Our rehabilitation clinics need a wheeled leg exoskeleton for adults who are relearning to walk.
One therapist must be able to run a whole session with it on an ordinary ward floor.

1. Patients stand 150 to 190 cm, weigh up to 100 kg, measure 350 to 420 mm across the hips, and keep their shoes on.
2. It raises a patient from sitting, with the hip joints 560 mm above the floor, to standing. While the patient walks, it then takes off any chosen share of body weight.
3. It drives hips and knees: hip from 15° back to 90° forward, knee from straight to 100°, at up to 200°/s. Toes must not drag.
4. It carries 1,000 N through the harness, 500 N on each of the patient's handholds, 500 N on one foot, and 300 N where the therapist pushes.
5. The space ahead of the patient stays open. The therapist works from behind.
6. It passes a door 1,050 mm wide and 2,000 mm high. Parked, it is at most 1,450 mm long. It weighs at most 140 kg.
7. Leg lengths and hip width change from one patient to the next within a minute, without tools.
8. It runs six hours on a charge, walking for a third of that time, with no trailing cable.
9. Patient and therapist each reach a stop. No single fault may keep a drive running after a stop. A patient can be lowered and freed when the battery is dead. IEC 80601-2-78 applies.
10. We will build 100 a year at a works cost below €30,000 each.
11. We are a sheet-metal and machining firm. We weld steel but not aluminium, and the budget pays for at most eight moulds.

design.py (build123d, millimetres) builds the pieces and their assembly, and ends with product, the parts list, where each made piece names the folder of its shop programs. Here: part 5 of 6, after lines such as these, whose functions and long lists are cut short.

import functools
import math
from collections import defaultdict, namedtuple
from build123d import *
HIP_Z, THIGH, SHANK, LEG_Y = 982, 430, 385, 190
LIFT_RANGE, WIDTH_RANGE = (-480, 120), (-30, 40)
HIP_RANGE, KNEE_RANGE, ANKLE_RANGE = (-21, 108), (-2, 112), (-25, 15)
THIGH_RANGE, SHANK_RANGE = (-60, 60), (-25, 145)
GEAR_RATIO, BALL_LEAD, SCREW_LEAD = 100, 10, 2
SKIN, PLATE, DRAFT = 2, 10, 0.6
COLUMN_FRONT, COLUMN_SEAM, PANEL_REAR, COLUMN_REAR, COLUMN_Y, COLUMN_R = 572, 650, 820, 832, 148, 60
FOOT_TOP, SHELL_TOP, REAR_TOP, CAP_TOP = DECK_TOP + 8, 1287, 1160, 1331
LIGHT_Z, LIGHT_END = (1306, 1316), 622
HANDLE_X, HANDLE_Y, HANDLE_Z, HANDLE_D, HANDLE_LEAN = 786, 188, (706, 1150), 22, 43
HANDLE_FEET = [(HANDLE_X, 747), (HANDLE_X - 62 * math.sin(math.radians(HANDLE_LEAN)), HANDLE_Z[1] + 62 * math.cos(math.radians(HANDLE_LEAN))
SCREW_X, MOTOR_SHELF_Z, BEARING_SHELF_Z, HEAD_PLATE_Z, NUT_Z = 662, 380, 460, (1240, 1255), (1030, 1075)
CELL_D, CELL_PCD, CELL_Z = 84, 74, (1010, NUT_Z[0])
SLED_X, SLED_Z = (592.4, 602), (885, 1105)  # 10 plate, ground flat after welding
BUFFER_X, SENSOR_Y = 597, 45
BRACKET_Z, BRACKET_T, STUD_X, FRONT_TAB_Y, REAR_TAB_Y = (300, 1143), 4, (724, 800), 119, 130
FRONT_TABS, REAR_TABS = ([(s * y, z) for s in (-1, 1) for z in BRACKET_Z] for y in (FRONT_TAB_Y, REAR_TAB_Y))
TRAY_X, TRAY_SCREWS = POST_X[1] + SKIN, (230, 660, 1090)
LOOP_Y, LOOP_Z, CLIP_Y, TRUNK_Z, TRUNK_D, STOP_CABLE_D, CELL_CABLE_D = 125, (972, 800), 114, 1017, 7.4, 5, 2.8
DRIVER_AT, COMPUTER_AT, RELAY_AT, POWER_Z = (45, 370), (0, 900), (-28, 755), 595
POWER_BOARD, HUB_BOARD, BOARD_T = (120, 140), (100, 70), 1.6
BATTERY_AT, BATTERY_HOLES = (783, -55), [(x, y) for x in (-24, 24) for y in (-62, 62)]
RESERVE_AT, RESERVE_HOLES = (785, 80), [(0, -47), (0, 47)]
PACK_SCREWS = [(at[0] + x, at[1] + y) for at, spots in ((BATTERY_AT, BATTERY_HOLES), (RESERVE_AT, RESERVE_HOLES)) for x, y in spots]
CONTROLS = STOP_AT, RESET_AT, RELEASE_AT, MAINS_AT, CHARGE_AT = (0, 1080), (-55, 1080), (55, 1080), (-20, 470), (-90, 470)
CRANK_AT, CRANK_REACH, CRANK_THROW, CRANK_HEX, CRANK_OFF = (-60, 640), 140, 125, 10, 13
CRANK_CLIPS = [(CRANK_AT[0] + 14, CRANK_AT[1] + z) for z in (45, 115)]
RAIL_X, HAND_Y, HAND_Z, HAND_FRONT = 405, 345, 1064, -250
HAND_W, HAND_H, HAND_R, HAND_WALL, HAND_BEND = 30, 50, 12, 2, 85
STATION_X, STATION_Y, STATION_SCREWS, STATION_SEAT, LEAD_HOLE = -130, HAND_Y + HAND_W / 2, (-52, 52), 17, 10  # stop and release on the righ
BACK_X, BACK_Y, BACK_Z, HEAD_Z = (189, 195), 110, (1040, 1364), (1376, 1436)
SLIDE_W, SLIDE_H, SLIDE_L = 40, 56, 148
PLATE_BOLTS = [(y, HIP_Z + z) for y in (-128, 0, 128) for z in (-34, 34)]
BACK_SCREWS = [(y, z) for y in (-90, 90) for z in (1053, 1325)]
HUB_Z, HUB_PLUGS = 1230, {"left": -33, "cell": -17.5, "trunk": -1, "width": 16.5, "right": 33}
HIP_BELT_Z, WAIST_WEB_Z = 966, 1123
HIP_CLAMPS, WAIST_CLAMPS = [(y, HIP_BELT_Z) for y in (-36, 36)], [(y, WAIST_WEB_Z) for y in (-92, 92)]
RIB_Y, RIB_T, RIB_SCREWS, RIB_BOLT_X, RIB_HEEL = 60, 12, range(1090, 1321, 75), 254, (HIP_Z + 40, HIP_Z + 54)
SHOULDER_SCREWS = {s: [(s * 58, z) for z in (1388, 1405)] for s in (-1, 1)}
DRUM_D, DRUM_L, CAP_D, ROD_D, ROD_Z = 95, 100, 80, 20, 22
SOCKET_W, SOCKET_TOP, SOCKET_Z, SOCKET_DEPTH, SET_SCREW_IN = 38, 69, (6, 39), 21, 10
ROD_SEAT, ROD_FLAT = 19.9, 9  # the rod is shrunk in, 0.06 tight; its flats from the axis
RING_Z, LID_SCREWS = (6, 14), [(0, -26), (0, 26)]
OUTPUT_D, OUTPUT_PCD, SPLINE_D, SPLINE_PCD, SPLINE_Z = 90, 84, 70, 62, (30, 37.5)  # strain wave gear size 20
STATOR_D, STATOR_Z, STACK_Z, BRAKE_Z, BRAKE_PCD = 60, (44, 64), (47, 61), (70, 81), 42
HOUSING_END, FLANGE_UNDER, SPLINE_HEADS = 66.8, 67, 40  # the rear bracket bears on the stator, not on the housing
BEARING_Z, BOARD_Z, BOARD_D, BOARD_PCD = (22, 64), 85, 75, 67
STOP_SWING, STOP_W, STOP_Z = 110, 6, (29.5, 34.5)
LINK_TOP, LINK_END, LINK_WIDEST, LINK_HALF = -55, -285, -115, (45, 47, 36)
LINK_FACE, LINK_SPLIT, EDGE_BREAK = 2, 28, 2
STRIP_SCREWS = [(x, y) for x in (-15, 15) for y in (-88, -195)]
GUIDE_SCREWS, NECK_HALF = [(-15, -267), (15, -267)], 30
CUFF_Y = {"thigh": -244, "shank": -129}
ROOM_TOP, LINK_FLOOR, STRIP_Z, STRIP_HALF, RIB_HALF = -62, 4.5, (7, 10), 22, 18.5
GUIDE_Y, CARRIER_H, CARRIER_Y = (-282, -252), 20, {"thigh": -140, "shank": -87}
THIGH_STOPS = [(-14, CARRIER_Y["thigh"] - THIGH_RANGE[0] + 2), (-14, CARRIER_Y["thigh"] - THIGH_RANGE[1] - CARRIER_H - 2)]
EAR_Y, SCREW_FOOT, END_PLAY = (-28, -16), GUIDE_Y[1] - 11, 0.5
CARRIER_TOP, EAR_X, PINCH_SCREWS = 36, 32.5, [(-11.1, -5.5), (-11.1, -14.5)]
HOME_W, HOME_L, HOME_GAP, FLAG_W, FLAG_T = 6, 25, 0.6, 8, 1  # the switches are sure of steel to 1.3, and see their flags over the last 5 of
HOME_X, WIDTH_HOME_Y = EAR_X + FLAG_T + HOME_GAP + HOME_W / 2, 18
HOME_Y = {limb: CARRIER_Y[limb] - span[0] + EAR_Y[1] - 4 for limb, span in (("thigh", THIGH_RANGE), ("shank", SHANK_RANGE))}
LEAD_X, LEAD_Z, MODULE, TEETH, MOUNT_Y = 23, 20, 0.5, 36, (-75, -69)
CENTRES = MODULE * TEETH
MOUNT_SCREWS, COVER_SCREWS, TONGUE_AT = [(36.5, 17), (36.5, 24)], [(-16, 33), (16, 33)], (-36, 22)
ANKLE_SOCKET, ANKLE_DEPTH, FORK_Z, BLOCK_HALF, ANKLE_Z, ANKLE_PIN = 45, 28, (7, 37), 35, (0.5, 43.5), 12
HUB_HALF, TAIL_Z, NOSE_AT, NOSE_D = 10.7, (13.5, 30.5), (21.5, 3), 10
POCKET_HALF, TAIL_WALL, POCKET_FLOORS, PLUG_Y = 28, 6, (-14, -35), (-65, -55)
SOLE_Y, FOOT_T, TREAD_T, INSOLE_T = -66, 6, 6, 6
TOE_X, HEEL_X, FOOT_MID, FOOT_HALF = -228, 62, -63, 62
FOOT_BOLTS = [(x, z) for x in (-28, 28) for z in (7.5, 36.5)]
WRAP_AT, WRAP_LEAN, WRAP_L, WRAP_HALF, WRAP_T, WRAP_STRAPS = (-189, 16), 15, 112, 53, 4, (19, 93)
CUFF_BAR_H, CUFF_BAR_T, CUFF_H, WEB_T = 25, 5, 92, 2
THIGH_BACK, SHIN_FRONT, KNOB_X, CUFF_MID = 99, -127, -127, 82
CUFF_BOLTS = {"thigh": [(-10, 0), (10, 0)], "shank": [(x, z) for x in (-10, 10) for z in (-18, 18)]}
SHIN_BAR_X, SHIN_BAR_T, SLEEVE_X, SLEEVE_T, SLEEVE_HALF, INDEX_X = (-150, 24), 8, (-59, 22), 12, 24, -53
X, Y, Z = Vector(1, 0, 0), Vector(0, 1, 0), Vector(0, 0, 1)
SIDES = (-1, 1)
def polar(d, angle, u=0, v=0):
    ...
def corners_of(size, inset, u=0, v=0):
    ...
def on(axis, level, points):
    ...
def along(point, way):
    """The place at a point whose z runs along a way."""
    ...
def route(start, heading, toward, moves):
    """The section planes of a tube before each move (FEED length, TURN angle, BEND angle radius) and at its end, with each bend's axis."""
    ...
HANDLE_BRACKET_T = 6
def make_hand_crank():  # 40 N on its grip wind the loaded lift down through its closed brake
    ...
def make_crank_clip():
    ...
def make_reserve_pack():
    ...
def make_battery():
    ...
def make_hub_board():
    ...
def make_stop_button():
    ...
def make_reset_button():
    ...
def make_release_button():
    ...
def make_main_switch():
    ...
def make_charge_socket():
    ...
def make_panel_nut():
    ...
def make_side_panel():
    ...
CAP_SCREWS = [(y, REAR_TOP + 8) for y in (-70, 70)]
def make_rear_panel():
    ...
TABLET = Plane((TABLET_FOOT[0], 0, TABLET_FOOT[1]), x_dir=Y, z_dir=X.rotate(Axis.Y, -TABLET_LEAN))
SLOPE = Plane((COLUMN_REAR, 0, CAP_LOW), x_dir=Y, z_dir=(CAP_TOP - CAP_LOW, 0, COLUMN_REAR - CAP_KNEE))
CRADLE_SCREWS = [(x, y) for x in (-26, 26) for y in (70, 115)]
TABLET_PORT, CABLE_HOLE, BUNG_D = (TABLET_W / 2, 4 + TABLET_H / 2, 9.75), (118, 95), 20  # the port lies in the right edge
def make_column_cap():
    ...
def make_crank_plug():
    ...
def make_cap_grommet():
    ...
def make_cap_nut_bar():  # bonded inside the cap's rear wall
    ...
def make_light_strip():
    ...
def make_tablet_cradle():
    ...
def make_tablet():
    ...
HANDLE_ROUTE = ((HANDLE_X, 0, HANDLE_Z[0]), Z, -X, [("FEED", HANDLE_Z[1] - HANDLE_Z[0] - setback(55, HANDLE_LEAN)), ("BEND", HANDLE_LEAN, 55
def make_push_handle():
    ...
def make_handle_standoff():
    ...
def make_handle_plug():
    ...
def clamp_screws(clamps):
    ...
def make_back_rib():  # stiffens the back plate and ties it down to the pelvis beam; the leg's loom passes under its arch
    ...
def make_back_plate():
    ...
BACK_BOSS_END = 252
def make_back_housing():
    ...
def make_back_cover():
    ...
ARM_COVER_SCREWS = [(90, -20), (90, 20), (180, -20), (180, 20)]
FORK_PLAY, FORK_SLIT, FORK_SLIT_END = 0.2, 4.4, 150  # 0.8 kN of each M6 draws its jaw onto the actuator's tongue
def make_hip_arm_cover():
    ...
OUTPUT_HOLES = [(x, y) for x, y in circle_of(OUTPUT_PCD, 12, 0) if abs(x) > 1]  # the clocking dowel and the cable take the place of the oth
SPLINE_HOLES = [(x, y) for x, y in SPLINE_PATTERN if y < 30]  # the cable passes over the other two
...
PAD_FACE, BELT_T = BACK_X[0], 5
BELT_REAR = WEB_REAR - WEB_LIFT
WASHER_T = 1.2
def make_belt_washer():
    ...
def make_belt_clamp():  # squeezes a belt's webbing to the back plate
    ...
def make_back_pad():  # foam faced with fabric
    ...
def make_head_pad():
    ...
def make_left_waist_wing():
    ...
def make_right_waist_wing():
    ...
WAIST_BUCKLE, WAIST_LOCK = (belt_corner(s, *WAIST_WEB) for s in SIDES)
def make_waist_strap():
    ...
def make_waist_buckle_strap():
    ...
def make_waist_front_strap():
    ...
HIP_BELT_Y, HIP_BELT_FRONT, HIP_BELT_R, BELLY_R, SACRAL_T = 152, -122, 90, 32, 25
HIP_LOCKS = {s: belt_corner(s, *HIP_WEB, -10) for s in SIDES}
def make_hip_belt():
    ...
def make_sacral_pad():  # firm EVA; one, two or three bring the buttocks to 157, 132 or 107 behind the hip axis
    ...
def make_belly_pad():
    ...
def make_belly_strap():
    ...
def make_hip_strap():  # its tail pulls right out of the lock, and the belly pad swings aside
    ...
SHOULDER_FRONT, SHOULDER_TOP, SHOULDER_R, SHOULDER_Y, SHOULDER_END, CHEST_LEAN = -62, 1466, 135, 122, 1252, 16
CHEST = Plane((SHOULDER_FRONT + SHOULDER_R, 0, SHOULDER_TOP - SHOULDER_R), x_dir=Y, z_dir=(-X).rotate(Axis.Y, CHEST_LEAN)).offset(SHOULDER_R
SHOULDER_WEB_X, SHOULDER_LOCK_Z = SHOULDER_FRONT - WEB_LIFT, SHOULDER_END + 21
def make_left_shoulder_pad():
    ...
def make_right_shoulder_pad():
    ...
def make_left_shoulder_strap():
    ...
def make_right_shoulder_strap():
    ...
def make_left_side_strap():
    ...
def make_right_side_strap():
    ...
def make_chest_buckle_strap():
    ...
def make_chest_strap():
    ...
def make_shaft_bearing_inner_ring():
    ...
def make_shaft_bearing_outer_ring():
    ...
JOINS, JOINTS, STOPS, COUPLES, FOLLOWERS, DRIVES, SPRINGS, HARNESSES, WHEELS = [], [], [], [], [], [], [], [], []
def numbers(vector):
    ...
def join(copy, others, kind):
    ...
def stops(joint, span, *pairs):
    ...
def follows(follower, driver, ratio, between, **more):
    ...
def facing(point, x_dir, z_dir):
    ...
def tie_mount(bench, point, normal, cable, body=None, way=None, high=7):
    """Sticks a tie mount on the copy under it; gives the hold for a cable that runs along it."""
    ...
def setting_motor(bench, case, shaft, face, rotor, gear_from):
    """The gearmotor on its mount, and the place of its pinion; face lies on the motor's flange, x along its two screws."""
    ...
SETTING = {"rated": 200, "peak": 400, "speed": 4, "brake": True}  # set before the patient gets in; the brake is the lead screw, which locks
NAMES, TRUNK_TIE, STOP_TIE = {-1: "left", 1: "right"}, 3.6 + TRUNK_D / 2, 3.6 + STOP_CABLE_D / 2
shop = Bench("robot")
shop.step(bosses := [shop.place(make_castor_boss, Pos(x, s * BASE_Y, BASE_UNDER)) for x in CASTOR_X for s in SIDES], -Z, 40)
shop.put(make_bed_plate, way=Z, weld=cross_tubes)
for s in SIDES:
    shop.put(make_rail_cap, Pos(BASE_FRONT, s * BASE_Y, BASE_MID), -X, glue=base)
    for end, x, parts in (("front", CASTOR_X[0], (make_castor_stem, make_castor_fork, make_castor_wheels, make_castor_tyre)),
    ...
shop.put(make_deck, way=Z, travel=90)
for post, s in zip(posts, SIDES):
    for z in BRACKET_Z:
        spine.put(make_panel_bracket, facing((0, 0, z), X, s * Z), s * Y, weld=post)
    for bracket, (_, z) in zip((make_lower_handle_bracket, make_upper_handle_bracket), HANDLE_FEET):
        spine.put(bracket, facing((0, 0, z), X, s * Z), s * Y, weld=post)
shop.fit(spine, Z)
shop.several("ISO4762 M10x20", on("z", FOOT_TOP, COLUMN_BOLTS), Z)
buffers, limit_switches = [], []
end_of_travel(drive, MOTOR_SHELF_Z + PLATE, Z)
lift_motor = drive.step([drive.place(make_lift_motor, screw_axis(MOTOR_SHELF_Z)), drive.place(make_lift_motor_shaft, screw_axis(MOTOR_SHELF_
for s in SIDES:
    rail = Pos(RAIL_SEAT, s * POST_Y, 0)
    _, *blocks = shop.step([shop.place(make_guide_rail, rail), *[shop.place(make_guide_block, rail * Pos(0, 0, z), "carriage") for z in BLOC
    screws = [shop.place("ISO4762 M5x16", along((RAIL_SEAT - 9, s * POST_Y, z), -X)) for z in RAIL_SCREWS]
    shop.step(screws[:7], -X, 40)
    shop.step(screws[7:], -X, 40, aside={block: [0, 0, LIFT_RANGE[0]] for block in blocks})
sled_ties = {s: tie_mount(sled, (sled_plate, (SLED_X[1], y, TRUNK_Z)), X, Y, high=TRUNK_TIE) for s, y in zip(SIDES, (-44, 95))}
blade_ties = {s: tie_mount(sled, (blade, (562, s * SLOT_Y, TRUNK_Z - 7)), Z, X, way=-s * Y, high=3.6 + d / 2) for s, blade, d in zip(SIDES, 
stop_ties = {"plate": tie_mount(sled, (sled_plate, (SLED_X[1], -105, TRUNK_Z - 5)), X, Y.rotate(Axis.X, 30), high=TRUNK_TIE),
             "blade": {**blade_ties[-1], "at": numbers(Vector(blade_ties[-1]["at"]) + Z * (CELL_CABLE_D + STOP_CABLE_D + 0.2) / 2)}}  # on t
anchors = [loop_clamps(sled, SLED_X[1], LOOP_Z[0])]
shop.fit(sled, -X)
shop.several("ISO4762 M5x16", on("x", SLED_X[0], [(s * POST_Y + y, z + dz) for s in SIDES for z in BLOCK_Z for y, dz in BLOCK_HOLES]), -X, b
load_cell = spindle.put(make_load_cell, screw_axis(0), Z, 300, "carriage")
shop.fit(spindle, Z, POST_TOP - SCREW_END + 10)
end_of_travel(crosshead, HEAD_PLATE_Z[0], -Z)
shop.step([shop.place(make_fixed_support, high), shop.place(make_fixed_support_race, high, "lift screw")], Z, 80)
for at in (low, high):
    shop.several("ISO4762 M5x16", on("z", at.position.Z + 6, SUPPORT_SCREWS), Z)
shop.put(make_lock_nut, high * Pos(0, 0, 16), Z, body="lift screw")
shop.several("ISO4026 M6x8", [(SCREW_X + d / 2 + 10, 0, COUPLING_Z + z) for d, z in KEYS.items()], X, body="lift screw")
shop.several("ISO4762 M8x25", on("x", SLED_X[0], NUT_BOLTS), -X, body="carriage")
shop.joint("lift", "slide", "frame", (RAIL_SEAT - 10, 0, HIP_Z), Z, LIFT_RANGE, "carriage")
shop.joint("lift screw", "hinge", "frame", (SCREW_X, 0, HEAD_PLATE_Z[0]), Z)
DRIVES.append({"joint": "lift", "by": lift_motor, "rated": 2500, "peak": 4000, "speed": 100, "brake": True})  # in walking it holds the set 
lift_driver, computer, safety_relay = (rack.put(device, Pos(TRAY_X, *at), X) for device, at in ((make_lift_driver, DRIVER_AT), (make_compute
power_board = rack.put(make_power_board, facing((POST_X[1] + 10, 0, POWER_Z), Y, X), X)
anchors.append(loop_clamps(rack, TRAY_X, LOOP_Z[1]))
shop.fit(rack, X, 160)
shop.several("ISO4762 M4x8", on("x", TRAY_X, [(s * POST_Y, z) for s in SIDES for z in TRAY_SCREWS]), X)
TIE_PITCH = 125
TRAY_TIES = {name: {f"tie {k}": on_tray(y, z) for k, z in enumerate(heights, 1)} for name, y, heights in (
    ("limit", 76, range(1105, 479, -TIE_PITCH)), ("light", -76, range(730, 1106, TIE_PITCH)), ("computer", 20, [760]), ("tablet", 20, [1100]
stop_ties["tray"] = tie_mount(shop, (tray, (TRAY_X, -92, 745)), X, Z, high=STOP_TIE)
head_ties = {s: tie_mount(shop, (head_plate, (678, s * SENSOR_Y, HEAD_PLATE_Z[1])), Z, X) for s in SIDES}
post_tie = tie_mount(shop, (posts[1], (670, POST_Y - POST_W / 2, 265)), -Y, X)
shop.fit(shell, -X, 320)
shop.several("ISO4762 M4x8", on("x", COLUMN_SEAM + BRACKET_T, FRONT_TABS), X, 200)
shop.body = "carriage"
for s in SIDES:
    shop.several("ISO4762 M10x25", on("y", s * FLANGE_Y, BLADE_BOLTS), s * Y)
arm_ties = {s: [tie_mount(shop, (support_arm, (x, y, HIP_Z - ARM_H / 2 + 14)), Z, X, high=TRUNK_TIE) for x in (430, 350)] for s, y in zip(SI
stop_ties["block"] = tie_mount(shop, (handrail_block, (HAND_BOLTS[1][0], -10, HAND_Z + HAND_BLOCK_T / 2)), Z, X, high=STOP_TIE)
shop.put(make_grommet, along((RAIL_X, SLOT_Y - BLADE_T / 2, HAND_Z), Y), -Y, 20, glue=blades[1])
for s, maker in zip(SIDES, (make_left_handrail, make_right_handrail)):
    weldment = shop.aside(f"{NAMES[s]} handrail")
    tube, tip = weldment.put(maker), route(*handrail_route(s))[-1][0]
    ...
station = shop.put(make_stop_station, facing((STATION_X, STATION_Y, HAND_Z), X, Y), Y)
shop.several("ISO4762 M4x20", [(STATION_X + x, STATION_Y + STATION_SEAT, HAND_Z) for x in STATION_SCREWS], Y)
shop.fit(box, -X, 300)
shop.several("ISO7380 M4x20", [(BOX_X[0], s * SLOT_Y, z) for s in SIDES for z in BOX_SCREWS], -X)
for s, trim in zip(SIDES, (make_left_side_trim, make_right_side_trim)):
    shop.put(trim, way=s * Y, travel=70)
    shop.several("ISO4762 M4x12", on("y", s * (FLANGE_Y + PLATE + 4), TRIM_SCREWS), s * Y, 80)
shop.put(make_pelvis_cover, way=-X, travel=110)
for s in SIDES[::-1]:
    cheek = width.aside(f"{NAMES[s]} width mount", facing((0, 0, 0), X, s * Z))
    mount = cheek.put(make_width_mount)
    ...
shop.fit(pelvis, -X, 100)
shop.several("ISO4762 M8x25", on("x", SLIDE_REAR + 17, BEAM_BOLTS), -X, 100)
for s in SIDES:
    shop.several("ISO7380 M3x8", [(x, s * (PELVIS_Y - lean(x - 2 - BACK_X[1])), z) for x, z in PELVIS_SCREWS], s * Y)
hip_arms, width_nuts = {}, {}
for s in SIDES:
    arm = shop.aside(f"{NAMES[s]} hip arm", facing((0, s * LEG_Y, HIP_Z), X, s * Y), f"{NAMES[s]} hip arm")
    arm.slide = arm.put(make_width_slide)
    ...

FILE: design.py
DRIVES.append({"joint": "left width", "by": width_motor, **SETTING, "rated": 470, "peak": 700, "speed": 1.7})  # the legs' weight rubs with 260 N in both PTFE-coated slides

# Back unit
back = shop.aside("back unit")
back_plate = back.put(make_back_plate)
back.several(make_hub_pillar, on("x", BACK_X[1], corners_of(HUB_BOARD, 5, 0, HUB_Z)), X)
hub_board = back.put(make_hub_board, facing((BACK_X[1] + 10, 0, HUB_Z), Y, X), X)
back.several("ISO4762 M3x6", on("x", BACK_X[1] + 10 + BOARD_T, corners_of(HUB_BOARD, 5, 0, HUB_Z)), X)
back_ties = {name: tie_mount(back, (back_plate, (BACK_X[1], y, 1135)), X, Z, high=TRUNK_TIE) for name, y in HUB_PLUGS.items()}
width_home = back.put(make_width_home_switch, facing((BACK_X[1], WIDTH_HOME_Y, HIP_Z + SLIDE_H / 2 + HOME_GAP), -Y, X), X, 20, glue=back_plate)
for s in SIDES:
    back.put(make_back_rib, Pos(0, s * RIB_Y, 0), X)
    back.several("ISO10642 M6x16", [(BACK_X[0], s * RIB_Y, z) for z in RIB_SCREWS], -X)
back.put(make_back_housing, way=X, travel=80)
back.several("TAPPING 3.5x16", on("x", BACK_X[0], BACK_SCREWS), -X)
shop.fit(back, -X, 100)
shop.several("ISO10642 M6x16", on("x", BACK_X[0], PLATE_BOLTS), -X)
shop.several("ISO4762 M6x25", [(RIB_BOLT_X, s * RIB_Y, RIB_HEEL[1]) for s in SIDES], Z, then=X * 60)
for s in SIDES:
    stops(f"{NAMES[s]} width", WIDTH_RANGE, *[(hip_arms[s].stop, back_plate)] * 2)


def telescope(link, limb, lower):
    """Puts rod carrier, lead screw and setting motor into a link body; lower is the body that the rod carries."""
    name, top = link.name, CARRIER_Y[limb]
    screw_body, motor_body = f"{name} screw", f"{name} motor"
    slider = link.aside(f"{name} slider", body=lower)
    carrier = link.carrier = slider.put(make_rod_carrier, Pos(0, top, 0))
    nut = slider.put(make_lead_nut, along((LEAD_X, top + EAR_Y[0], LEAD_Z), -Y), -Y, press=carrier)  # the load rests on its flange
    slider.put(make_home_flag, facing((EAR_X, top + sum(EAR_Y) / 2, LINK_FLOOR + 0.5 + FLAG_W / 2), Y, X), X, 20, glue=carrier)
    strip = slider.put(make_key_strip, way=Y, travel=220, body=name)
    pins = slider.several("ISO2338 4x8", on("z", STRIP_Z[0], THIGH_STOPS), Z, body=name, press=strip) if limb == "thigh" else None
    screw = slider.put(make_lead_screw, facing((LEAD_X, 0, LEAD_Z), Z, Y), Y, 200, screw_body)
    foot = slider.aside(f"{name} guide", body=name)
    guide = foot.put(make_rod_guide)
    foot.put(make_rod_bush, along((0, GUIDE_Y[0], ROD_Z), Y), Y, press=guide)
    foot.put(make_screw_bush, along((LEAD_X, SCREW_FOOT - 6, LEAD_Z), Y), Y, press=guide)
    slider.fit(foot, -Y, 160)
    head = slider.aside(f"{name} motor mount", body=name)
    mount = head.put(make_motor_mount)
    head.put(make_screw_bush, along((LEAD_X, MOUNT_Y[0], LEAD_Z), Y), -Y, press=mount)
    link.motor, at = setting_motor(head, make_setting_motor, make_setting_motor_shaft, facing((LEAD_X, MOUNT_Y[0], LEAD_Z + CENTRES), -Z, Y), motor_body, 7)
    pinion = head.put(make_spur_gear, at, Y, 20, motor_body, glue=link.motor[1])  # the flat drives, retaining compound keeps it on
    slider.fit(head, Y, 80)
    wheel = slider.put(make_spur_gear, facing((LEAD_X, MOUNT_Y[1] + 1, LEAD_Z), Z, Y), Y, 20, screw_body, glue=screw)
    link.fit(slider, Z)
    link.several("ISO10642 M3x8", on("z", LINK_FACE, STRIP_SCREWS), -Z)
    link.several("ISO10642 M4x12", on("z", LINK_FACE, GUIDE_SCREWS), -Z)
    link.several("ISO10642 M3x16", on("y", LINK_TOP, MOUNT_SCREWS), Y, 17)
    link.several("ISO2338 3x10", on("y", LINK_TOP - 10, [TONGUE_AT]), Y, 15, press=link.copy)
    link.home = link.put(make_home_switch, Pos(HOME_X, HOME_Y[limb], LINK_FLOOR), Z, 40, glue=link.copy)  # set from the flag with a feeler gauge
    link.joint(f"{name} length", "slide", name, (0, GUIDE_Y[1], ROD_Z), -Y, THIGH_RANGE if pins else SHANK_RANGE, lower)
    link.joint(screw_body, "hinge", name, (LEAD_X, MOUNT_Y[0], LEAD_Z), Y)
    link.joint(motor_body, "hinge", name, (LEAD_X, MOUNT_Y[0], LEAD_Z + CENTRES), Y)
    stops(f"{name} length", THIGH_RANGE if pins else SHANK_RANGE, *[(carrier, stop) for stop in pins or (link.copy, guide)])
    follows(screw_body, f"{name} length", 360 / SCREW_LEAD, [screw, nut], unit=True)
    follows(motor_body, screw_body, -1, [pinion, wheel])
    DRIVES.append({"joint": f"{name} length", "by": link.motor, **SETTING})
    link.loop = [tie_mount(link, (link.copy, (-35, -100, LINK_FLOOR)), Z, Y)]
    if pins:
        link.loop.append(tie_mount(link, (carrier, (0, top - 13, CARRIER_TOP)), Z, Y, lower))

def actuator(link, side, kind, upper):
    """Builds hip or knee as a module, and bolts it to the link that it drives; upper is the body that holds the housing."""
    name, turn = f"{NAMES[side]} {kind}", 90 * side if kind == "hip" else 0
    rotor, case = f"{name} rotor", Rot(0, 0, turn)
    drum = link.drum = link.aside(f"{name} actuator", case, upper)
    housing = link.housing = drum.put(make_actuator_housing)
    if kind == "knee":
        link.rod = shrunk_rod(drum, make_thigh_rod, THIGH + CARRIER_Y["thigh"], housing, SOCKET_TOP - SET_SCREW_IN)
    drum.put(make_shaft_seal, Pos(0, 0, SPLINE_Z[1]), -Z, press=housing)
    gear = link.aside(f"{name} gear set")
    flexspline, *_, wave = gear.step([gear.place(make_flexspline), gear.place(make_output_bearing_outer_ring), gear.place(make_output_bearing_inner_ring, case, upper),
                                      gear.place(make_circular_spline, case, upper), gear.place(make_wave_generator, body=rotor)])
    stop = gear.put(make_hip_stop if kind == "hip" else make_knee_stop, facing((0, 0, sum(STOP_Z) * (side < 0)), side * X, side * Z), Z)
    gear.several("ISO7380 M3x10", [(side * x, y, STOP_Z[1]) for x, y in STOP_SCREWS], Z)
    gear.put("ORING 54x1", Pos(0, 0, SPLINE_Z[1] - 0.4), Z, 10, upper)
    gear.put("ORING 70x1", Pos(0, 0, RING_Z[1] + 0.4), -Z, 10)
    drum.fit(gear, -Z)
    drum.several("ISO4762 M3x16", on("z", SPLINE_HEADS, SPLINE_HOLES), Z, 50)
    core = link.aside(rotor, body=rotor)
    shaft = core.put(make_rotor_shaft)
    magnets = core.put(make_rotor, way=-Z, glue=shaft)
    drum.fit(core, Z, 90)  # a mandrel through the open hat backs the wave generator's hub, and later the shaft
    link.stator = drum.put(make_stator, way=Z)  # on heat paste; it lifts out for the gear's screws
    end = drum.aside(f"{name} rear bracket")
    bracket = end.put(make_rear_bracket)
    bearing = lambda bench, z: bench.step([bench.place(make_shaft_bearing_outer_ring, Pos(0, 0, z), None if bench is end else link.body), bench.place(make_shaft_bearing_inner_ring, Pos(0, 0, z), rotor)], -Z)
    rear = bearing(end, BEARING_Z[1])
    drum.fit(end, Z)
    drum.several(make_board_pillar, on("z", BRAKE_Z[0], BOARD_HOLES), Z)
    link.brake, disc = drum.step([drum.place(make_brake), drum.place(make_brake_disc, body=rotor)], Z)
    drum.several("ISO4762 M2.5x12", on("z", BRAKE_Z[1] - 3.5, BRAKE_HOLES), Z)
    front = bearing(drum, BEARING_Z[0])
    nose = link.aside(f"{name} encoder sleeve", body=rotor)
    sleeve = nose.put(make_encoder_sleeve)
    steady = nose.step([nose.place(make_tube_bearing_outer_ring), nose.place(make_tube_bearing_inner_ring, body=link.body)], Z)
    nose.put(make_motor_encoder_ring, way=Z, glue=sleeve)
    drum.fit(nose, Z)
    link.several("ISO2338 4x8", [(*CLOCK_PIN, RING_Z[1] - 4)], Z, press=link.copy)
    link.fit(drum, Z, 90)
    link.several("ISO4762 M3x16", on("z", RING_Z[0], OUTPUT_HOLES), -Z)
    quill = link.aside(f"{name} cable tube")
    tube = quill.put(make_cable_tube)
    quill.put(make_output_encoder_ring, way=Z, glue=tube)  # flush, both face down on a flat
    link.fit(quill, Z, 90)  # through the bearing, which holds it on the axis while the compound in its seat sets
    join(tube, [link.copy, steady[1]], "glue")
    link.put(make_grommet, Pos(0, 0, RING_Z[1] - 1), -Z, 20, glue=tube)
    driver = drum.aside(f"{name} board", Pos(0, 0, BOARD_Z))
    link.board = driver.put(make_joint_board)
    link.grommet = driver.put(make_board_grommet, way=Z, travel=20, press=link.board)
    link.fit(driver, Z)
    link.soldered = "@" + driver.name
    link.several("ISO4762 M3x6", [(case * Pos(*p, BOARD_Z + BOARD_T)).position for p in BOARD_HOLES], Z, body=upper)
    join(shaft, [front[1], rear[1], wave, disc, sleeve], "press")
    join(steady[0], sleeve, "glue")
    join(front[0], link.copy, "glue")  # weak retaining compound, so that the actuator can be drawn off
    join(rear[0], bracket, "glue")
    flexion = side * Z if kind == "hip" else -side * Z
    span = HIP_RANGE if kind == "hip" else KNEE_RANGE
    link.joint(name, "hinge", upper, (0, 0, ROD_Z), flexion, span, link.name)
    stops(name, span, *[(stop, housing)] * 2)
    link.joint(rotor, "hinge", upper, (0, 0, BEARING_Z[1]), flexion)
    follows(rotor, name, -GEAR_RATIO, [wave, flexspline], unit=True)
    DRIVES.append({"joint": name, "by": [link.stator, magnets], "rated": 43, "peak": 107, "speed": 230, "brake": True})


def shrunk_rod(bench, maker, top, socket_of, screws_y, flat=-X):
    """Shrinks a rod into its warmed socket; two set screws on its flats square it and lock it."""
    copy = bench.put(maker, facing((0, top, ROD_Z), -flat, -Y), Y, press=socket_of)
    for s in SIDES:
        bench.several("ISO4026 M6x10", [(s * (ROD_FLAT + 10), screws_y, ROD_Z)], s * X)
    return copy


def hang(lower, link, limb):
    """Pushes the rod of a shank or foot up through the link above, and clamps it in the carrier."""
    shop.fit(lower, -Z, CARRIER_Y[limb] - LINK_END + 10)
    in_place(link).several("ISO4762 M4x25", [(x, CARRIER_Y[limb] + y, CARRIER_TOP) for x, y in PINCH_SCREWS], Z, body=f"{link.name} rod")
    join(link.carrier, lower.rod, "clamp")


def binding(bench, steps, side, plate):
    """Two flaps lap over the shoe, and two straps draw them shut through ladder locks."""
    bench.steps, inward, wrap = steps, side * Z, WRAP * Rot(0, 90 + 90 * side, 0)
    loops = [bench.strap(make_sole_strap, Pos(x, 0, FOOT_MID)) for x in SOLE_STRAP_X]
    join(plate, loops, "glue")  # with the tread's contact adhesive, against creeping; the pull goes round the plate
    inner, outer = (make_left_inner_flap, make_left_outer_flap) if side < 0 else (make_right_inner_flap, make_right_outer_flap)
    flaps = [bench.put(maker, WRAP, Y, 140, sew=loops) for maker in (inner, outer)]
    bench.strap(make_lower_heel_band, sew=loops[1])
    heel_band, heel_root = (make_left_upper_heel_band, make_left_heel_tab) if side < 0 else (make_right_upper_heel_band, make_right_heel_tab)
    lock = bench.hung(make_ladder_lock_25, facing((HEEL_LOCK_X, 12.5, FOOT_MID + side * (HEEL_HALF + WEB_T / 2)), X, inward))
    bench.strap(heel_root, sew=[flaps[0], lock])
    bench.strap(heel_band, sew=flaps[1])
    for maker, u in zip((make_toe_strap, make_instep_strap), WRAP_STRAPS):
        at = wrap * Pos(-side * u, wrap_floor(u) + LOCK_HEIGHT, 0)
        lock = bench.hung(make_ladder_lock_25, at * facing((0, 0, -WRAP_HALF - WEB_T), Y, -Z))
        bench.strap(make_lock_tab, at, [flaps[0], lock])
        bench.strap(maker, wrap * Pos(-side * u, 0, 0), flaps[1])


def foot(side):
    """Ankle and foot. Block, fork and the flat layers serve both sides; the right foot takes the layers turned over."""
    name, fork_body, ankle_z = f"{NAMES[side]} foot", f"{NAMES[side]} shank rod", HIP_Z - THIGH - SHANK
    bench = shop.aside(name, facing((0, side * LEG_Y, ankle_z), X, -Y), name)
    across = lambda z: -side * z
    centred = lambda z: Pos(0, 0, across(z) - z)
    layer = lambda low, t: Location() if side < 0 else Pos(0, 2 * low + t, 0) * Rot(180, 0, 0)
    middle = across(ROD_Z)
    plate = bench.plate = bench.put(make_footplate, layer(SOLE_Y - FOOT_T, FOOT_T))
    ankle = bench.aside(f"{NAMES[side]} ankle", centred(ROD_Z))
    block = ankle.put(make_ankle_block)
    yoke = ankle.aside(f"{NAMES[side]} ankle fork", body=fork_body)
    fork = yoke.put(make_ankle_fork)
    bench.rod = shrunk_rod(yoke, make_shank_rod, SHANK + CARRIER_Y["shank"], fork, ANKLE_SOCKET - SET_SCREW_IN, side * X)
    for z, way in ((FORK_Z[0] + 8, -Z), (FORK_Z[1] - 8, Z)):
        yoke.put(make_pivot_bush, along((0, 0, z), way), way, 20, press=fork)
    ankle.fit(yoke, Y, 70)
    ankle.put(make_ankle_pin, way=Z, press=block)
    bore, lifter = along((NOSE_AT[0], 0, ROD_Z), Y), f"{NAMES[side]} plunger"
    tappet = ankle.aside(lifter, bore, lifter)
    plunger = tappet.put(make_spring_plunger)
    tappet.several("ISO2338 8x50", [(0, 0, PLUNGER_Y[0] - 4)], -Z, press=plunger)
    ankle.fit(tappet, -Y, 70)
    spring = ankle.put(make_toe_spring, bore * Pos(0, 0, PLUG_Y[1]), -Y, 70, lifter)
    ankle.put(make_spring_plug, bore, -Y)
    bench.fit(ankle, Y)
    bench.several("ISO7380 M6x16", [(x, SOLE_Y - FOOT_T, across(z)) for x, z in FOOT_BOLTS], -Y)
    bench.put(make_insole, layer(SOLE_Y, INSOLE_T), Y, 340, glue=plate)
    binding(bench.aside(name, centred(FOOT_MID)), bench.steps, side, plate)
    bench.put(make_tread, layer(SOLE_Y - FOOT_T - TREAD_T, TREAD_T), -Y, glue=plate)
    bench.joint(f"{NAMES[side]} ankle", "hinge", fork_body, (0, 0, middle), -Z, ANKLE_RANGE, name, holds_by=[plunger, fork])
    ankle.joint(lifter, "slide", name, (NOSE_AT[0], PLUG_Y[1], ROD_Z), Y, (-9.5, 5.6))
    stops(f"{NAMES[side]} ankle", ANKLE_RANGE, *[(fork, block)] * 2)
    FOLLOWERS.append({"joint": lifter, "between": [plunger, fork], "toward": 1})
    SPRINGS.append({"copy": spring, "from": [lifter, ankle.point(NOSE_AT[0], PLUNGER_Y[0], ROD_Z)], "to": [name, ankle.point(NOSE_AT[0], PLUG_Y[1], ROD_Z)]})
    return bench


def cuff_bench(side, limb, height):
    return shop.aside(f"{NAMES[side]} {limb} cuff", facing((0, side * (LEG_Y + LINK_FACE), height + CUFF_Y[limb]), X, -side * Z), f"{NAMES[side]} {limb}")


def in_place(bench):
    """A bench whose steps are done on the robot itself."""
    bench.steps = shop.steps
    return bench


def thigh_cuff(side):
    cuff = in_place(cuff_bench(side, "thigh", HIP_Z))
    cuff.put(make_thigh_bracket, way=Y)
    cuff.several("ISO10642 M4x10", on("y", CUFF_BAR_T, CUFF_BOLTS["thigh"]), Y)
    cuff.put(make_thigh_wedge, way=Y, travel=20)
    cuff.several("TAPPING 2.9x13", on("y", 0, WEDGE_SCREWS), -Y)
    front = cuff.aside(f"{NAMES[side]} thigh front")
    pad = front.put(make_thigh_front_pad)
    front.put(make_thigh_front_liner, way=Z, travel=100, sew=pad)
    tab = front.strap(make_thigh_tab, Pos(0, 0, side * TAB_Z), pad)
    on_the_bend = Pos(THIGH_WEB_FRONT + THIGH_WEB_R, THIGH_WEB_Y - THIGH_WEB_R) * Rot(0, 0, -KEEPER_TURN) * facing((-THIGH_WEB_R, 0, 0), X, side * Z)
    front.put(make_strap_keeper, Pos(THIGH_WEB_FRONT, KEEPER_Y), -X, sew=pad)
    front.put(make_tail_keeper, on_the_bend, -X, sew=[pad, tab])
    cuff.fit(front, -X, 100)
    buckle = cuff.hung(make_buckle_25, THIGH_BUCKLE.location)
    cuff.strap(make_thigh_buckle_strap, sew=buckle)
    cuff.strap(make_thigh_strap)
    shell = cuff.put(make_thigh_shell, way=-side * Z, travel=100)
    cuff.several("ISO10642 M4x12", on("x", THIGH_BACK - 4, SHELL_BOLTS), -X)
    cuff.several("ISO10642 M4x10", [(BUCKLE_SCREW_X, THIGH_MID - THIGH_HALF + 4, 0)], Y)
    rear = cuff.put(make_thigh_pad, way=-side * Z, travel=100, glue=shell, sew=tab)
    cuff.put(make_thigh_liner, way=-side * Z, travel=100, sew=rear)


def shank_cuff(side):
    cuff = in_place(cuff_bench(side, "shank", HIP_Z - THIGH))
    cuff.put(make_shin_sleeve, way=Y)
    cuff.several("ISO10642 M4x16", on("y", SLEEVE_T, CUFF_BOLTS["shank"]), Y)
    front = cuff.aside(f"{NAMES[side]} shin guard")
    shell = front.put(make_shin_shell)
    front.several(make_sleeve_nut, on("x", SHIN_FRONT + SHIN_T, PLATE_POSTS), X, 20)
    front.put(make_shin_spacer, way=-X)
    front.several("ISO7380 M4x6", on("x", SHIN_FRONT - 3, PLATE_POSTS), -X, 12)
    front.put(make_shin_bar, way=-X, travel=200)
    front.several("ISO10642 M4x25", on("x", SHIN_FRONT + SHIN_T, SHELL_BOLTS), X)
    front.put(make_cuff_knob, along((KNOB_X, 0, 0), -Y), -Y)
    cuff.fit(front, -X, 100)
    cuff.put(make_index_plunger, along((INDEX_X, SHIN_BAR_T / 2, -side * SLEEVE_HALF), -side * Z), -side * Z, 25)
    lock = cuff.hung(make_ladder_lock_38, CALF_LOCK.location)
    cuff.strap(make_calf_buckle_strap, sew=lock, wound=shell)
    strap = cuff.strap(make_calf_strap, wound=shell)  # both loops are closed with a box stitch
    pad = cuff.strap(make_shin_pad)
    join(pad, shell, "glue")
    cuff.put(make_shin_liner, way=side * Z, travel=100, sew=pad)
    calf = cuff.put(make_calf_pad, Pos(0, 0, -side * 4), side * Z, 100, sew=strap)  # tacked at its outer end only, so that the strap draws up over it
    cuff.put(make_calf_liner, Pos(0, 0, -side * 4), side * Z, 100, sew=calf)


def anchor(spots, face, way, length):
    """Clamps a shoulder strap to the back plate under large washers."""
    shop.several(make_belt_washer, on("x", face, spots), way, 20)
    shop.several(f"ISO7380 M5x{length}", on("x", face + way.X * WASHER_T, spots), way)


def belt_clamps(clamps):
    shop.step([shop.place(make_belt_clamp, Pos(PAD_FACE - WEB_T - BELT_T, *spot)) for spot in clamps], -X, 20)
    shop.several("ISO10642 M5x12", on("x", PAD_FACE - WEB_T - BELT_T, clamp_screws(clamps)), -X)


# Legs
links, feet = {}, {}
for s in SIDES:
    side = NAMES[s]
    for limb, kind, height, maker, upper in (("thigh", "hip", HIP_Z, make_thigh_body, "hip arm"), ("shank", "knee", HIP_Z - THIGH, make_shank_body, "thigh rod")):
        link = links[s, limb] = shop.aside(f"{side} {limb}", facing((0, s * LEG_Y, height), -s * X, s * Y), f"{side} {limb}")
        link.copy = link.put(maker)
        telescope(link, limb, f"{side} {limb} rod")
        actuator(link, s, kind, f"{side} {upper}")
    shop.fit(links[s, "thigh"], -X, 100)
    arm = in_place(hip_arms[s])
    for t in SIDES:
        arm.several("ISO4762 M6x16", [(SOCKET_TOP - SET_SCREW_IN, t * ((SOCKET_W + FORK_PLAY) / 2 + 7), ROD_Z)], t * Y, 30)
    hang(links[s, "shank"], links[s, "thigh"], "thigh")
    feet[s] = foot(s)
    hang(feet[s], links[s, "shank"], "shank")
WIRED = shop.steps[-1]["put"][0]

# Covers of the legs and the back, once the looms are in
for (s, limb), link in links.items():
    in_place(link).put(make_outer_cap, way=Z, travel=80, body=link.drum.body)
    link.several("ISO4762 M3x8", on("z", 49, CAP_BOSSES), Z, 70, link.drum.body)
    if limb == "shank":
        link.put(make_socket_plug, way=Z, travel=10, body=link.drum.body, glue=link.housing)
        shop.steps.insert(-2, shop.steps.pop())
    link.put(make_inner_cap, way=-Z)
    link.several("ISO4762 M3x8", on("z", 3.5, LID_SCREWS), -Z)
    link.step([link.place(make_link_cover)], path=[link.way(Y * -3.5), link.way(Z * 90)])
    link.several("ISO7380 M3x8", on("y", LINK_END, COVER_SCREWS), -Y, 20)
for arm in hip_arms.values():
    arm.put(make_hip_arm_cover, way=Z, travel=80)
    arm.several("TAPPING 2.9x9.5", on("z", 3.6, ARM_COVER_SCREWS), -Z)
shop.step([shop.place(make_back_cover)], path=[[20, 0, 0], [0, 0, 360]])
shop.several("TAPPING 3.5x13", on("x", BACK_BOSS_END + 3, BACK_SCREWS), X)

# Column panels and cap
shop.body = "frame"
for s in SIDES:
    wall = shop.aside(f"{NAMES[s]} side panel")
    panel, studs = wall.put(make_side_panel, Pos(0, s * (COLUMN_Y - 1), 0)), [(x, z) for x in STUD_X for z in BRACKET_Z]
    join(panel, wall.step([wall.place("STUD M4x10", along(p, -s * Y)) for p in on("y", s * COLUMN_Y, studs)], s * Y), "press")  # they go in before the panel is coated
    handle = shop.aside(f"{NAMES[s]} push handle", Pos(0, s * HANDLE_Y, 0))
    tube, tip = handle.put(make_push_handle), route(*HANDLE_ROUTE)[-1][0]
    for (x, z), run in zip(HANDLE_FEET, (Z, tip.z_dir)):
        handle.put(make_handle_standoff, facing((x, s * (COLUMN_Y - HANDLE_Y), z), run, s * Y), -s * Y, weld=tube)
    for point, way in ((HANDLE_ROUTE[0], -Z), (tip.origin, tip.z_dir)):
        handle.put(make_handle_plug, along(point, way), way, glue=tube)
    shop.fit(wall, s * Y)
    shop.several("ISO4032 M4", on("y", s * (COLUMN_Y - SKIN - BRACKET_T), studs), -s * Y, 22, then=X * 200)
    shop.fit(handle, s * Y)
    shop.several("ISO4762 M6x16", on("y", s * (COLUMN_Y - SKIN - HANDLE_BRACKET_T), HANDLE_FEET), -s * Y, 20)
battery, reserve = (shop.put(pack, Pos(*at, FOOT_TOP), X, 140) for pack, at in ((make_battery, BATTERY_AT), (make_reserve_pack, RESERVE_AT)))
shop.several("ISO4762 M4x10", on("z", FOOT_TOP + 3, PACK_SCREWS), Z)
pack_tie = tie_mount(shop, (battery, (790, 0, 360)), Y, Z)
top = shop.aside("column cap")
column_cap = top.put(make_column_cap)
light_strip = top.put(make_light_strip, way=-X, travel=80, glue=column_cap)
top.put(make_cap_nut_bar, way=-Z, glue=column_cap)
top.put(make_crank_plug, Pos(SCREW_X, 0, CAP_TOP), Z, 20, press=column_cap)
top.put(make_cap_grommet, along(SLOPE.from_local_coords(CABLE_HOLE), SLOPE.z_dir), SLOPE.z_dir, 20, press=column_cap)
cradle = top.put(make_tablet_cradle, way=SLOPE.z_dir)
top.several("TAPPING 3.5x13", [SLOPE.from_local_coords((*c, -3)) for c in CRADLE_SCREWS], -SLOPE.z_dir)
shop.fit(top, Z, 200)
tablet = shop.put(make_tablet, TABLET.location * Pos(0, 4, 6), TABLET.y_dir, 120, rests=cradle)
door = shop.aside("rear panel")
rear_panel = door.put(make_rear_panel)
controls = (make_stop_button, make_reset_button, make_release_button, make_main_switch, make_charge_socket)
stop_button, reset_button, release_button, main_switch, charge_socket = (door.put(part, facing((COLUMN_REAR, *at), Y, X), X) for part, at in zip(controls, CONTROLS))
door.several(make_panel_nut, on("x", COLUMN_REAR - SKIN, CONTROLS), -X, 50)
door.several("CLINCH M4", on("x", COLUMN_REAR - SKIN, CRANK_CLIPS), -X, press=rear_panel)
clips = door.step([door.place(make_crank_clip, Pos(COLUMN_REAR, *spot)) for spot in CRANK_CLIPS], X)
door.several("ISO7380 M4x8", on("x", COLUMN_REAR + 3, CRANK_CLIPS), X)
door.put(make_hand_crank, Pos(COLUMN_REAR + CRANK_OFF, *CRANK_AT), X, snap=clips)
shop.fit(door, X, 100)
shop.several("ISO7380 M4x8", on("x", COLUMN_REAR, REAR_TABS), X)
shop.several("ISO7380 M4x12", on("x", COLUMN_REAR, CAP_SCREWS), X)

# Cuffs and harness
for s in SIDES:
    thigh_cuff(s)
    shank_cuff(s)
shop.body = "carriage"
wings = [shop.put(wing, way=Z, travel=400) for wing in (make_left_waist_wing, make_right_waist_wing)]
waist, hips = Pos(0, 0, WAIST_WEB_Z), Pos(0, 0, HIP_BELT_Z)
waist_buckles = [shop.hung(buckle, waist * face.location) for buckle, face in ((make_buckle_50, WAIST_BUCKLE), (make_ladder_lock_50, WAIST_LOCK))]
shop.strap(make_waist_front_strap, waist, waist_buckles)
waist_straps = [shop.strap(webbing, waist, wing, buckle) for webbing, wing, buckle in zip((make_waist_buckle_strap, make_waist_strap), wings, waist_buckles)]
belt_clamps(WAIST_CLAMPS)
for pad in (make_back_pad, make_head_pad):
    shop.put(pad, way=Z, travel=340, glue=back_plate)  # on self-adhesive hook and loop tape
belt = shop.aside("hip belt")
hip_belt, belly_pad = belt.put(make_hip_belt), belt.put(make_belly_pad, hips, -X)
hip_locks = [belt.hung(make_ladder_lock_50, hips * HIP_LOCKS[s].location) for s in SIDES]
belt.strap(make_belly_strap, hips, [belly_pad, *hip_locks])
for s, lock in zip(SIDES, hip_locks):
    belt.strap(make_hip_strap, facing((0, 0, HIP_BELT_Z), X, s * Z), hip_belt, lock)  # sewn on behind the hips only
shop.fit(belt, -X, 380)
belt_clamps(HIP_CLAMPS)
cushion = hip_belt
for k in range(3):
    cushion = shop.put(make_sacral_pad, Pos(BELT_REAR - BELT_T / 2 - k * SACRAL_T, 0, 0), -X, 30, glue=cushion)  # on hook and loop tape
shoulder_straps = []
for s, waist_strap, makers in zip(SIDES, waist_straps, ((make_left_shoulder_pad, make_left_shoulder_strap, make_left_side_strap), (make_right_shoulder_pad, make_right_shoulder_strap, make_right_side_strap))):
    pad = shop.put(makers[0], way=Z, travel=100)
    lock = shop.hung(make_ladder_lock_25, facing((SHOULDER_WEB_X - WEB_T / 2, s * SHOULDER_Y, SHOULDER_LOCK_Z), -Z, -X))
    shoulder_straps.append(shop.strap(makers[1], sew=[pad, lock]))
    anchor(SHOULDER_SCREWS[s], BACK_X[1] + BELT_T + WEB_T, X, 14)
    shop.strap(makers[2], sew=waist_strap)

chest_buckle = shop.hung(make_buckle_25, CHEST.offset(WEB_T).location)
for s, maker, sewn in zip(SIDES, (make_chest_buckle_strap, make_chest_strap), ([shoulder_straps[0], chest_buckle], shoulder_straps[1])):
    strap = shop.strap(maker, CHEST.location, sewn)
    shop.put(make_strap_slider, CHEST.location * Pos(s * SHOULDER_Y, 0, WEB_T), -X, sew=strap)


# ---------------------------------------------------------------- Wiring
#
# Rails   48 V   battery, main switch, 25 A fuse on the power board
#         48 V   drives: behind two DC contactors in series; lift 10 A, and each leg 7.5 A on a pair of its own
#         48 V   reserve pack, kept full from the battery: 1 A, only for the release buttons
#         12 V   3 A from the power board: computer (and by its USB the tablet), light strip, safety relay, contactor coils
#         12 V   1 A, 5 V and 3.3 V from each joint board and the hub board: logic, encoders, one setting motor
# Stop      The stop buttons of rear panel and right handrail lie in series in both inputs of the safety relay, which the computer's watchdog feeds. It precharges the drives,
#           and switches two channels of 12 V, each by its own contact, plug and loom. Either alone stops every drive:
#             ENABLE   first contactor, the lift's first safe torque off, the joints' gate drivers and brakes
#             PERMIT   second contactor, the lift's second safe torque off
#           Only the reset button closes the relay, through both contactors' mirror contacts: a channel that has stayed on bars the next start.
# Rescue    All brakes close at a stop. Hips and knees swing free while either release button is held, and the hand crank winds the lift down.
# Hip and knee motors, brakes      their joint board, by their own leads; 5.2 A a phase rated and 13 A peak; a leg's two boards draw 6 A at most
# Their encoders                   two chips under that board, each 0.3 over its own ring; poles of 1.28 reach 0.5. Board and rings all stand on the rear bracket
# Thigh and shank setting motors   the joint board above, through the hollow shaft; it counts their pulses from the home switch, and keeps the count
# Width motor, its home switch and the load cell       hub board
# Lift motor, brake, encoder and both limit switches   lift driver
# CAN joins the computer to lift driver, hub and joint boards.

def harness(name, ends, runs, after=None, **more):
    HARNESSES.append({"name": name, "after": after or WIRED, "ends": ends, "runs": runs, **more})


def socket(copy, by, at, out, row=Y, bench=shop, **more):
    return {"on": copy, "by": by, "at": bench.point(at), "out": bench.way(out), "row": bench.way(row), **more}


def header(board, ref, **more):
    return {"board": board, "ref": ref, **more}


def tied(ties):
    """The part of a run from the first to the last of a row of ties."""
    return [word for name in ties for word in (TIE_PITCH + 2, name)][1:]


def wires(start, end, cores, pins=None):
    """Cores (net, size and colour, amps) from pins of one end to the first pins of the other."""
    return [[net, f"{start}.{pins[k] if pins else k + 1}", f"{end}.{k + 1}", *rest] for k, (net, *rest) in enumerate(cores)]


def cable(kind, d, start, end, cores):
    return [{"kind": kind, "d": d, "from": start, "to": end, "cores": [[net, str(k), str(k), *rest] for k, (net, *rest) in enumerate(cores, 1)]}]


def thin(*cores):
    return [(net, f"AWG24 {colour}", amps) for net, colour, amps in cores]


def hanging(side):
    """The clamps of a cable that hangs in a loop, as under a lift car, and its run between them."""
    y, moving, fixed = side * LOOP_Y, SLED_X[1] + 6, TRAY_X + 6
    clamps = {name: {"by": pair[side], "at": [x, y, z], "along": [0, 0, -1]} for name, pair, x, z in zip(("moving", "fixed"), anchors, (moving, fixed), LOOP_Z)}
    return clamps, ["fixed", 590, [fixed, y, 685], [664, y, 628], [moving, y, 685], "moving"]


def bus(plus, size, amps):
    return [(plus, f"{size} silicone red", amps), ("GND", f"{size} silicone black", amps), ("CANH", "AWG26 silicone yellow", 0.05), ("CANL", "AWG26 silicone green", 0.05)]


def leg_bus(plus, amps):
    return bus(plus, "AWG20", amps) + [ENABLE, ("RELEASE", "AWG26 silicone violet", 0.21)]


def setter_wires(start):
    leads = [("+12V", "orange", 0.42), ("GND", "black", 0.42), ("SPEED", "white", 0.01), ("DIR", "grey", 0.01), ("PULSE", "blue", 0.01), ("+12V", "brown", 0.02), ("GND", "blue", 0.02), ("HOME", "black", 0.01)]
    leads = [(net, f"AWG28 silicone {colour}", amps) for net, colour, amps in leads]
    return wires(start, "motor", leads[:5]) + wires(start, "home", leads[5:], (6, 7, 8))


ENABLE = ("ENABLE", "AWG26 silicone white", 0.02)
LEG_PIN_AMPS = 7  # a Micro-Fit contact on AWG20, with two pins of the plug loaded
SAME_BUS = "like plugs carry the same bus on the same pins, and each is tied below its own socket"
SENSOR_CORES = [("+24V", "brown", 0.02), ("0V", "blue", 0.02), ("LIMIT", "black", 0.01)]
DEVICE_X, PANEL_INSIDE, BATTERY_TOP = TRAY_X + 22, COLUMN_REAR - 36, FOOT_TOP + 195
DRIVER_TOP, DRIVER_UNDER = DRIVER_AT[1] + 55, DRIVER_AT[1] - 55

harness("Battery", {"pack": socket(battery, "XT60", (768, BATTERY_AT[1], BATTERY_TOP), Z), "board": header(power_board, "J1"), "switch": socket(main_switch, "ferrule", (PANEL_INSIDE, *MAINS_AT), -X, pitch=10)},
        [["pack", 43, "fork"], ["fork", 140, [778, -55, 490], [778, -42, 530], "board"], ["fork", 195, [755, -62, 490], [732, -48, 500], [735, -22, 475], "switch"]], battery,
        holds={"fork": {"at": [768, BATTERY_AT[1], 435], "along": [0, 0, 1]}},
        wires=[["PACK", "pack.2", "switch.1", "AWG12 silicone red", 20], ["BATTERY", "switch.2", "board.2", "AWG12 silicone red", 20], ["GND", "pack.1", "board.1", "AWG12 silicone black", 20]])
harness("Reserve", {"pack": socket(reserve, "lead", (*RESERVE_AT, FOOT_TOP + 72), Z, pitch=3), "board": header(power_board, "J8")},
        [{"via": ["pack", 140, [788, 45, 305], "tie", 205, [775, 10, 470], [768, 6, 525], "board"], "cover": "twisted"}], pack_tie["tie"],
        holds={"tie": pack_tie}, wires=wires("pack", "board", [("GND", "AWG20 silicone black", 0.5), ("SPARE", "AWG20 silicone red", 0.5)]))
harness("Charging", {"pack": socket(battery, "XT30", (768, -95, BATTERY_TOP), Z), "inlet": socket(charge_socket, "solder", (PANEL_INSIDE, *CHARGE_AT), -X, pitch=6)},
        [{"via": ["pack", 150, [750, -95, 420], [735, -92, 455], [760, -90, 474], "inlet"], "cover": "twisted"}], battery,
        wires=wires("pack", "inlet", [("CHARGE-", "AWG18 silicone black", 3), ("CHARGE+", "AWG18 silicone red", 3)]))
on_panel = lambda copy, at: socket(copy, "ferrule", (PANEL_INSIDE, *at), -X, pitch=4)
harness("Buttons and light", {"buttons": header(power_board, "J7"), "supply": header(power_board, "J5", fitted_in_place=True),
                              "stop": on_panel(stop_button, STOP_AT), "reset": on_panel(reset_button, RESET_AT), "release": on_panel(release_button, RELEASE_AT),
                              "light": socket(light_strip, "solder", (COLUMN_FRONT + 2.6, 0, sum(LIGHT_Z) / 2), X, pitch=2)},
        [["buttons", 130, [752, -58, 645], [735, -76, 680], "tie 1"], ["supply", 105, [744, -60, 655], [728, -76, 685], "tie 1"], {"via": tied(TRAY_TIES["light"]), "cover": "braid"},
         ["tie 4", 170, [726, -62, 1165], [745, -20, 1170], "fork"], ["fork", 80, [760, 0, 1088], "stop"], ["fork", 105, [757, -40, 1088], "reset"], ["fork", 105, [757, 40, 1088], "release"],
         ["tie 4", 205, [726, -68, 1215], [716, -52, 1256], "head", 175, [645, -52, 1280], [622, -55, 1296], [615, -20, 1308], "light"]],
        holds={**TRAY_TIES["light"], "head": head_ties[-1], "fork": {"at": [752, 0, 1130], "along": [0, 0, -1]}},
        wires=wires("buttons", "stop", thin(("S11", "red", 0.04), ("STOP_A", "white", 0.04), ("S21", "brown", 0.04), ("STOP_B", "grey", 0.04)))
        + wires("buttons", "reset", thin(("RESET_OUT", "blue", 0.04), ("RESET", "green", 0.04)), (5, 6))
        + wires("buttons", "release", thin(("RELEASE", "violet", 0.42), ("RESERVE", "yellow", 0.42)), (7, 8))
        + wires("supply", "light", thin(("+12V", "orange", 0.25), ("GND", "black", 0.25))))
harness("Safety relay", {"board": header(power_board, "J6"), "relay": socket(safety_relay, "pluggable 3.81 8", (TRAY_X + 58, RELAY_AT[0], RELAY_AT[1] - 55), -Z)}, [["board", 70, [760, RELAY_AT[0], 664], "relay"]],
        wires=wires("board", "relay", thin(("ENABLE", "white", 0.25), ("GND", "black", 0.15), ("CONTROL", "yellow", 0.25), ("RUN", "orange", 0.15),
                                           ("RESET_OUT", "blue", 0.04), ("RESET_BACK", "green", 0.04), ("PRECHARGE", "brown", 0.1), ("SUPPLY", "red", 0.1))))
harness("Second channel", {"board": header(power_board, "J9"), "relay": socket(safety_relay, "pluggable 3.81 6", (TRAY_X + 32, RELAY_AT[0] + 9, RELAY_AT[1] - 55), -Z)}, [["board", 65, [746, -8, 655], "relay"]],
        wires=wires("board", "relay", thin(("PERMIT", "violet", 0.2), ("S21", "brown", 0.04), ("S22", "grey", 0.04), ("S12", "white", 0.04), ("S11", "red", 0.04), ("CONTROL", "yellow", 0.2))))
harness("Computer", {"board": header(power_board, "J4"), "computer": socket(computer, "pluggable 3.81 5", (DEVICE_X, 20, COMPUTER_AT[1] - 55), -Z)},
        [{"via": ["board", 120, [748, 20, 680], "tie 1", 80, "computer"], "cover": "twisted"}], holds=TRAY_TIES["computer"],
        wires=wires("board", "computer", bus("+12V", "AWG22", 1.8) + [("RUN", "AWG24 silicone orange", 0.15)]))
harness("Tablet", {"computer": socket(computer, "USB-A", (DEVICE_X, 20, COMPUTER_AT[1] + 55), Z), "tablet": socket(tablet, "USB-C", TABLET.from_local_coords(TABLET_PORT), Y, TABLET.y_dir, exit=numbers(-TABLET.z_dir))},
        [["computer", 130, "tie 1", 275, [728, 70, 1190], *[numbers(SLOPE.from_local_coords((*CABLE_HOLE, out))) for out in (-20, 0)], "tablet"]], holds=TRAY_TIES["tablet"],
        cables=[{"kind": "USB cable", "d": 4, "from": "computer", "to": "tablet", "amps": 1.4}])
harness("Lift supply", {"board": header(power_board, "J2"), "driver": socket(lift_driver, "Mini-Fit 2x3", (DEVICE_X, 36, DRIVER_TOP), Z)},
        [{"via": ["board", 125, [765, 36, 520], [745, 36, 470], "driver"], "cover": "twisted"}], wires=wires("board", "driver", bus("LIFT", "AWG18", 7) + [ENABLE, ("PERMIT", "AWG26 silicone violet", 0.02)]))
harness("Lift motor", {"motor": socket(lift_motor[0], "lead", (SCREW_X + 30, 12, 262), X, Z, pitch=2.5), "driver": socket(lift_driver, "pluggable 5.08 5", (DEVICE_X, 22, DRIVER_UNDER), -Z)},
        [{"via": ["motor", 80, [728, 18, 268], "driver"], "cover": "braid"}], "@tray",
        wires=wires("motor", "driver", [("U", "AWG18 silicone brown", 8), ("V", "AWG18 silicone black", 8), ("W", "AWG18 silicone grey", 8), ("BRAKE+", "AWG22 silicone red", 0.2), ("BRAKE-", "AWG22 silicone blue", 0.2)]))
harness("Lift encoder", {"motor": socket(lift_motor[0], "lead", (SCREW_X + 30, 15, 225), X), "driver": socket(lift_driver, "Micro-Fit 2x2", (DEVICE_X + 8, 55, DRIVER_UNDER), -Z)},
        [["motor", 135, [730, 32, 232], [744, 52, 270], "driver"]],
        cables=cable("4x0.14 screened twisted-pair cable", 4.2, "motor", "driver", [("+5V", "red", 0.1), ("0V", "black", 0.1), ("DATA+", "white", 0.01), ("DATA-", "blue", 0.01)]))
harness("Lower limit", {"switch": socket(limit_switches[0], "lead", (BUFFER_X, SENSOR_Y, MOTOR_SHELF_Z - 10), -Z), "driver": socket(lift_driver, "JST XH 3", (DEVICE_X, 76, DRIVER_UNDER), -Z)},
        [["switch", 150, [610, 48, 310], "tie", 115, [713, 56, 262], [734, 70, 280], "driver"]], holds={"tie": post_tie}, cables=cable("3x0.14 cable", 3, "switch", "driver", SENSOR_CORES))
harness("Upper limit", {"switch": socket(limit_switches[1], "lead", (BUFFER_X, SENSOR_Y, HEAD_PLATE_Z[0] + 20), Z), "driver": socket(lift_driver, "JST XH 3", (DEVICE_X, 76, DRIVER_TOP), Z)},
        [["switch", 125, [602, 45, 1290], [630, 45, 1292], "head", 205, [716, 52, 1256], [726, 68, 1215], *tied(TRAY_TIES["limit"]), 60, "driver"]],
        holds={"head": head_ties[1], **TRAY_TIES["limit"]}, cables=cable("3x0.14 cable", 3, "switch", "driver", SENSOR_CORES))
(stop_clamps, stop_loop), (trunk_clamps, trunk_loop) = map(hanging, SIDES)
harness("Trunk", {"board": header(power_board, "J3"), "hub": header(hub_board, "J1", fitted_in_place=True, amps=LEG_PIN_AMPS)},
        [["board", 170, [782, 50, 675], [748, 85, 715], "tray", 255, [728, 84, 810], [735, 92, 865], [724, 122, 860], "fixed"], trunk_loop,
         ["moving", 63, [608, 118, TRUNK_Z - 7], "plate", 69, [601, 67, TRUNK_Z], "blade", 160, [535, 49, TRUNK_Z], [480, 12, 978], "rear", 82, "front",
          245, [305, 0, 990], [262, 0, 1032], [215, -1, 1085], "back", 53, "hub"]],
        holds={"tray": TRAY_TIES["trunk"]["tie 1"], "rear": arm_ties[1][0], "front": arm_ties[1][1], "back": back_ties["trunk"], "plate": sled_ties[1], "blade": blade_ties[1], **trunk_clamps},
        cables=cable("8x0.14 robot cable, twisted pairs", TRUNK_D, "board", "hub",
                     [("RIGHT", "red 0.75 mm2", 6), ("GND", "black 0.75 mm2", 6), ("GND", "blue 0.75 mm2", 6), ("LEFT", "brown 0.75 mm2", 6),
                      ("CANH", "yellow", 0.05), ("CANL", "green", 0.05), ("ENABLE", "white", 0.04), ("RELEASE", "violet", 0.42)]))
IN_THE_HANDRAIL = [(STATION_X + 30, HAND_Y - 8), (RAIL_X - HAND_BEND, HAND_Y), (RAIL_X - 25, HAND_Y - 25), (RAIL_X, HAND_Y - HAND_BEND), (RAIL_X, 90), (RAIL_X, 40)]
harness("Stop station", {"station": socket(station, "lead", (STATION_X, STATION_Y, HAND_Z), -Y, X), "board": header(power_board, "J10", fitted_in_place=True)},
        [["station", 945, *[[*spot, HAND_Z] for spot in IN_THE_HANDRAIL], [420, 0, 1082], "block",
          158, [520, -18, 1078], [528, -32, 1047], [535, -52, 1022], "blade", 83, [601, -67, TRUNK_Z], "plate", 49, [608, -121, TRUNK_Z - 20], "moving"],
         stop_loop, ["fixed", 175, [722, -122, 840], [724, -95, 840], "tray", 190, [730, -90, 670], [765, -70, 628], "board"]], holds={**stop_ties, **stop_clamps},
        cables=cable("6x0.14 robot cable", STOP_CABLE_D, "station", "board",
                     [("STOP_A", "white", 0.04), ("S12", "brown", 0.04), ("STOP_B", "green", 0.04), ("S22", "yellow", 0.04), ("RELEASE", "grey", 0.42), ("RESERVE", "pink", 0.42)]))
harness("Load cell", {"cell": socket(load_cell, "lead", (*polar(CELL_D, 200, SCREW_X), TRUNK_Z), Vector(polar(2, 200))), "hub": header(hub_board, "J5", fitted_in_place=True)},
        [["cell", 37, [611, -25, TRUNK_Z], "plate", 59, [600, -60, TRUNK_Z - 2], "blade", 165, [535, -51, TRUNK_Z - 2], [480, -24, 978], "rear", 82, "front", 250, [305, -15, 990], [262, -15, 1032], [215, -17, 1085], "back", 60, "hub"]],
        holds={"plate": sled_ties[-1], "blade": blade_ties[-1], "rear": arm_ties[-1][0], "front": arm_ties[-1][1], "back": back_ties["cell"]},
        cables=cable("4x0.08 screened cable", CELL_CABLE_D, "cell", "hub", [("+3V3", "red", 0.01), ("GND", "black", 0.01), ("CELL_P", "green", 0.001), ("CELL_N", "white", 0.001)]))
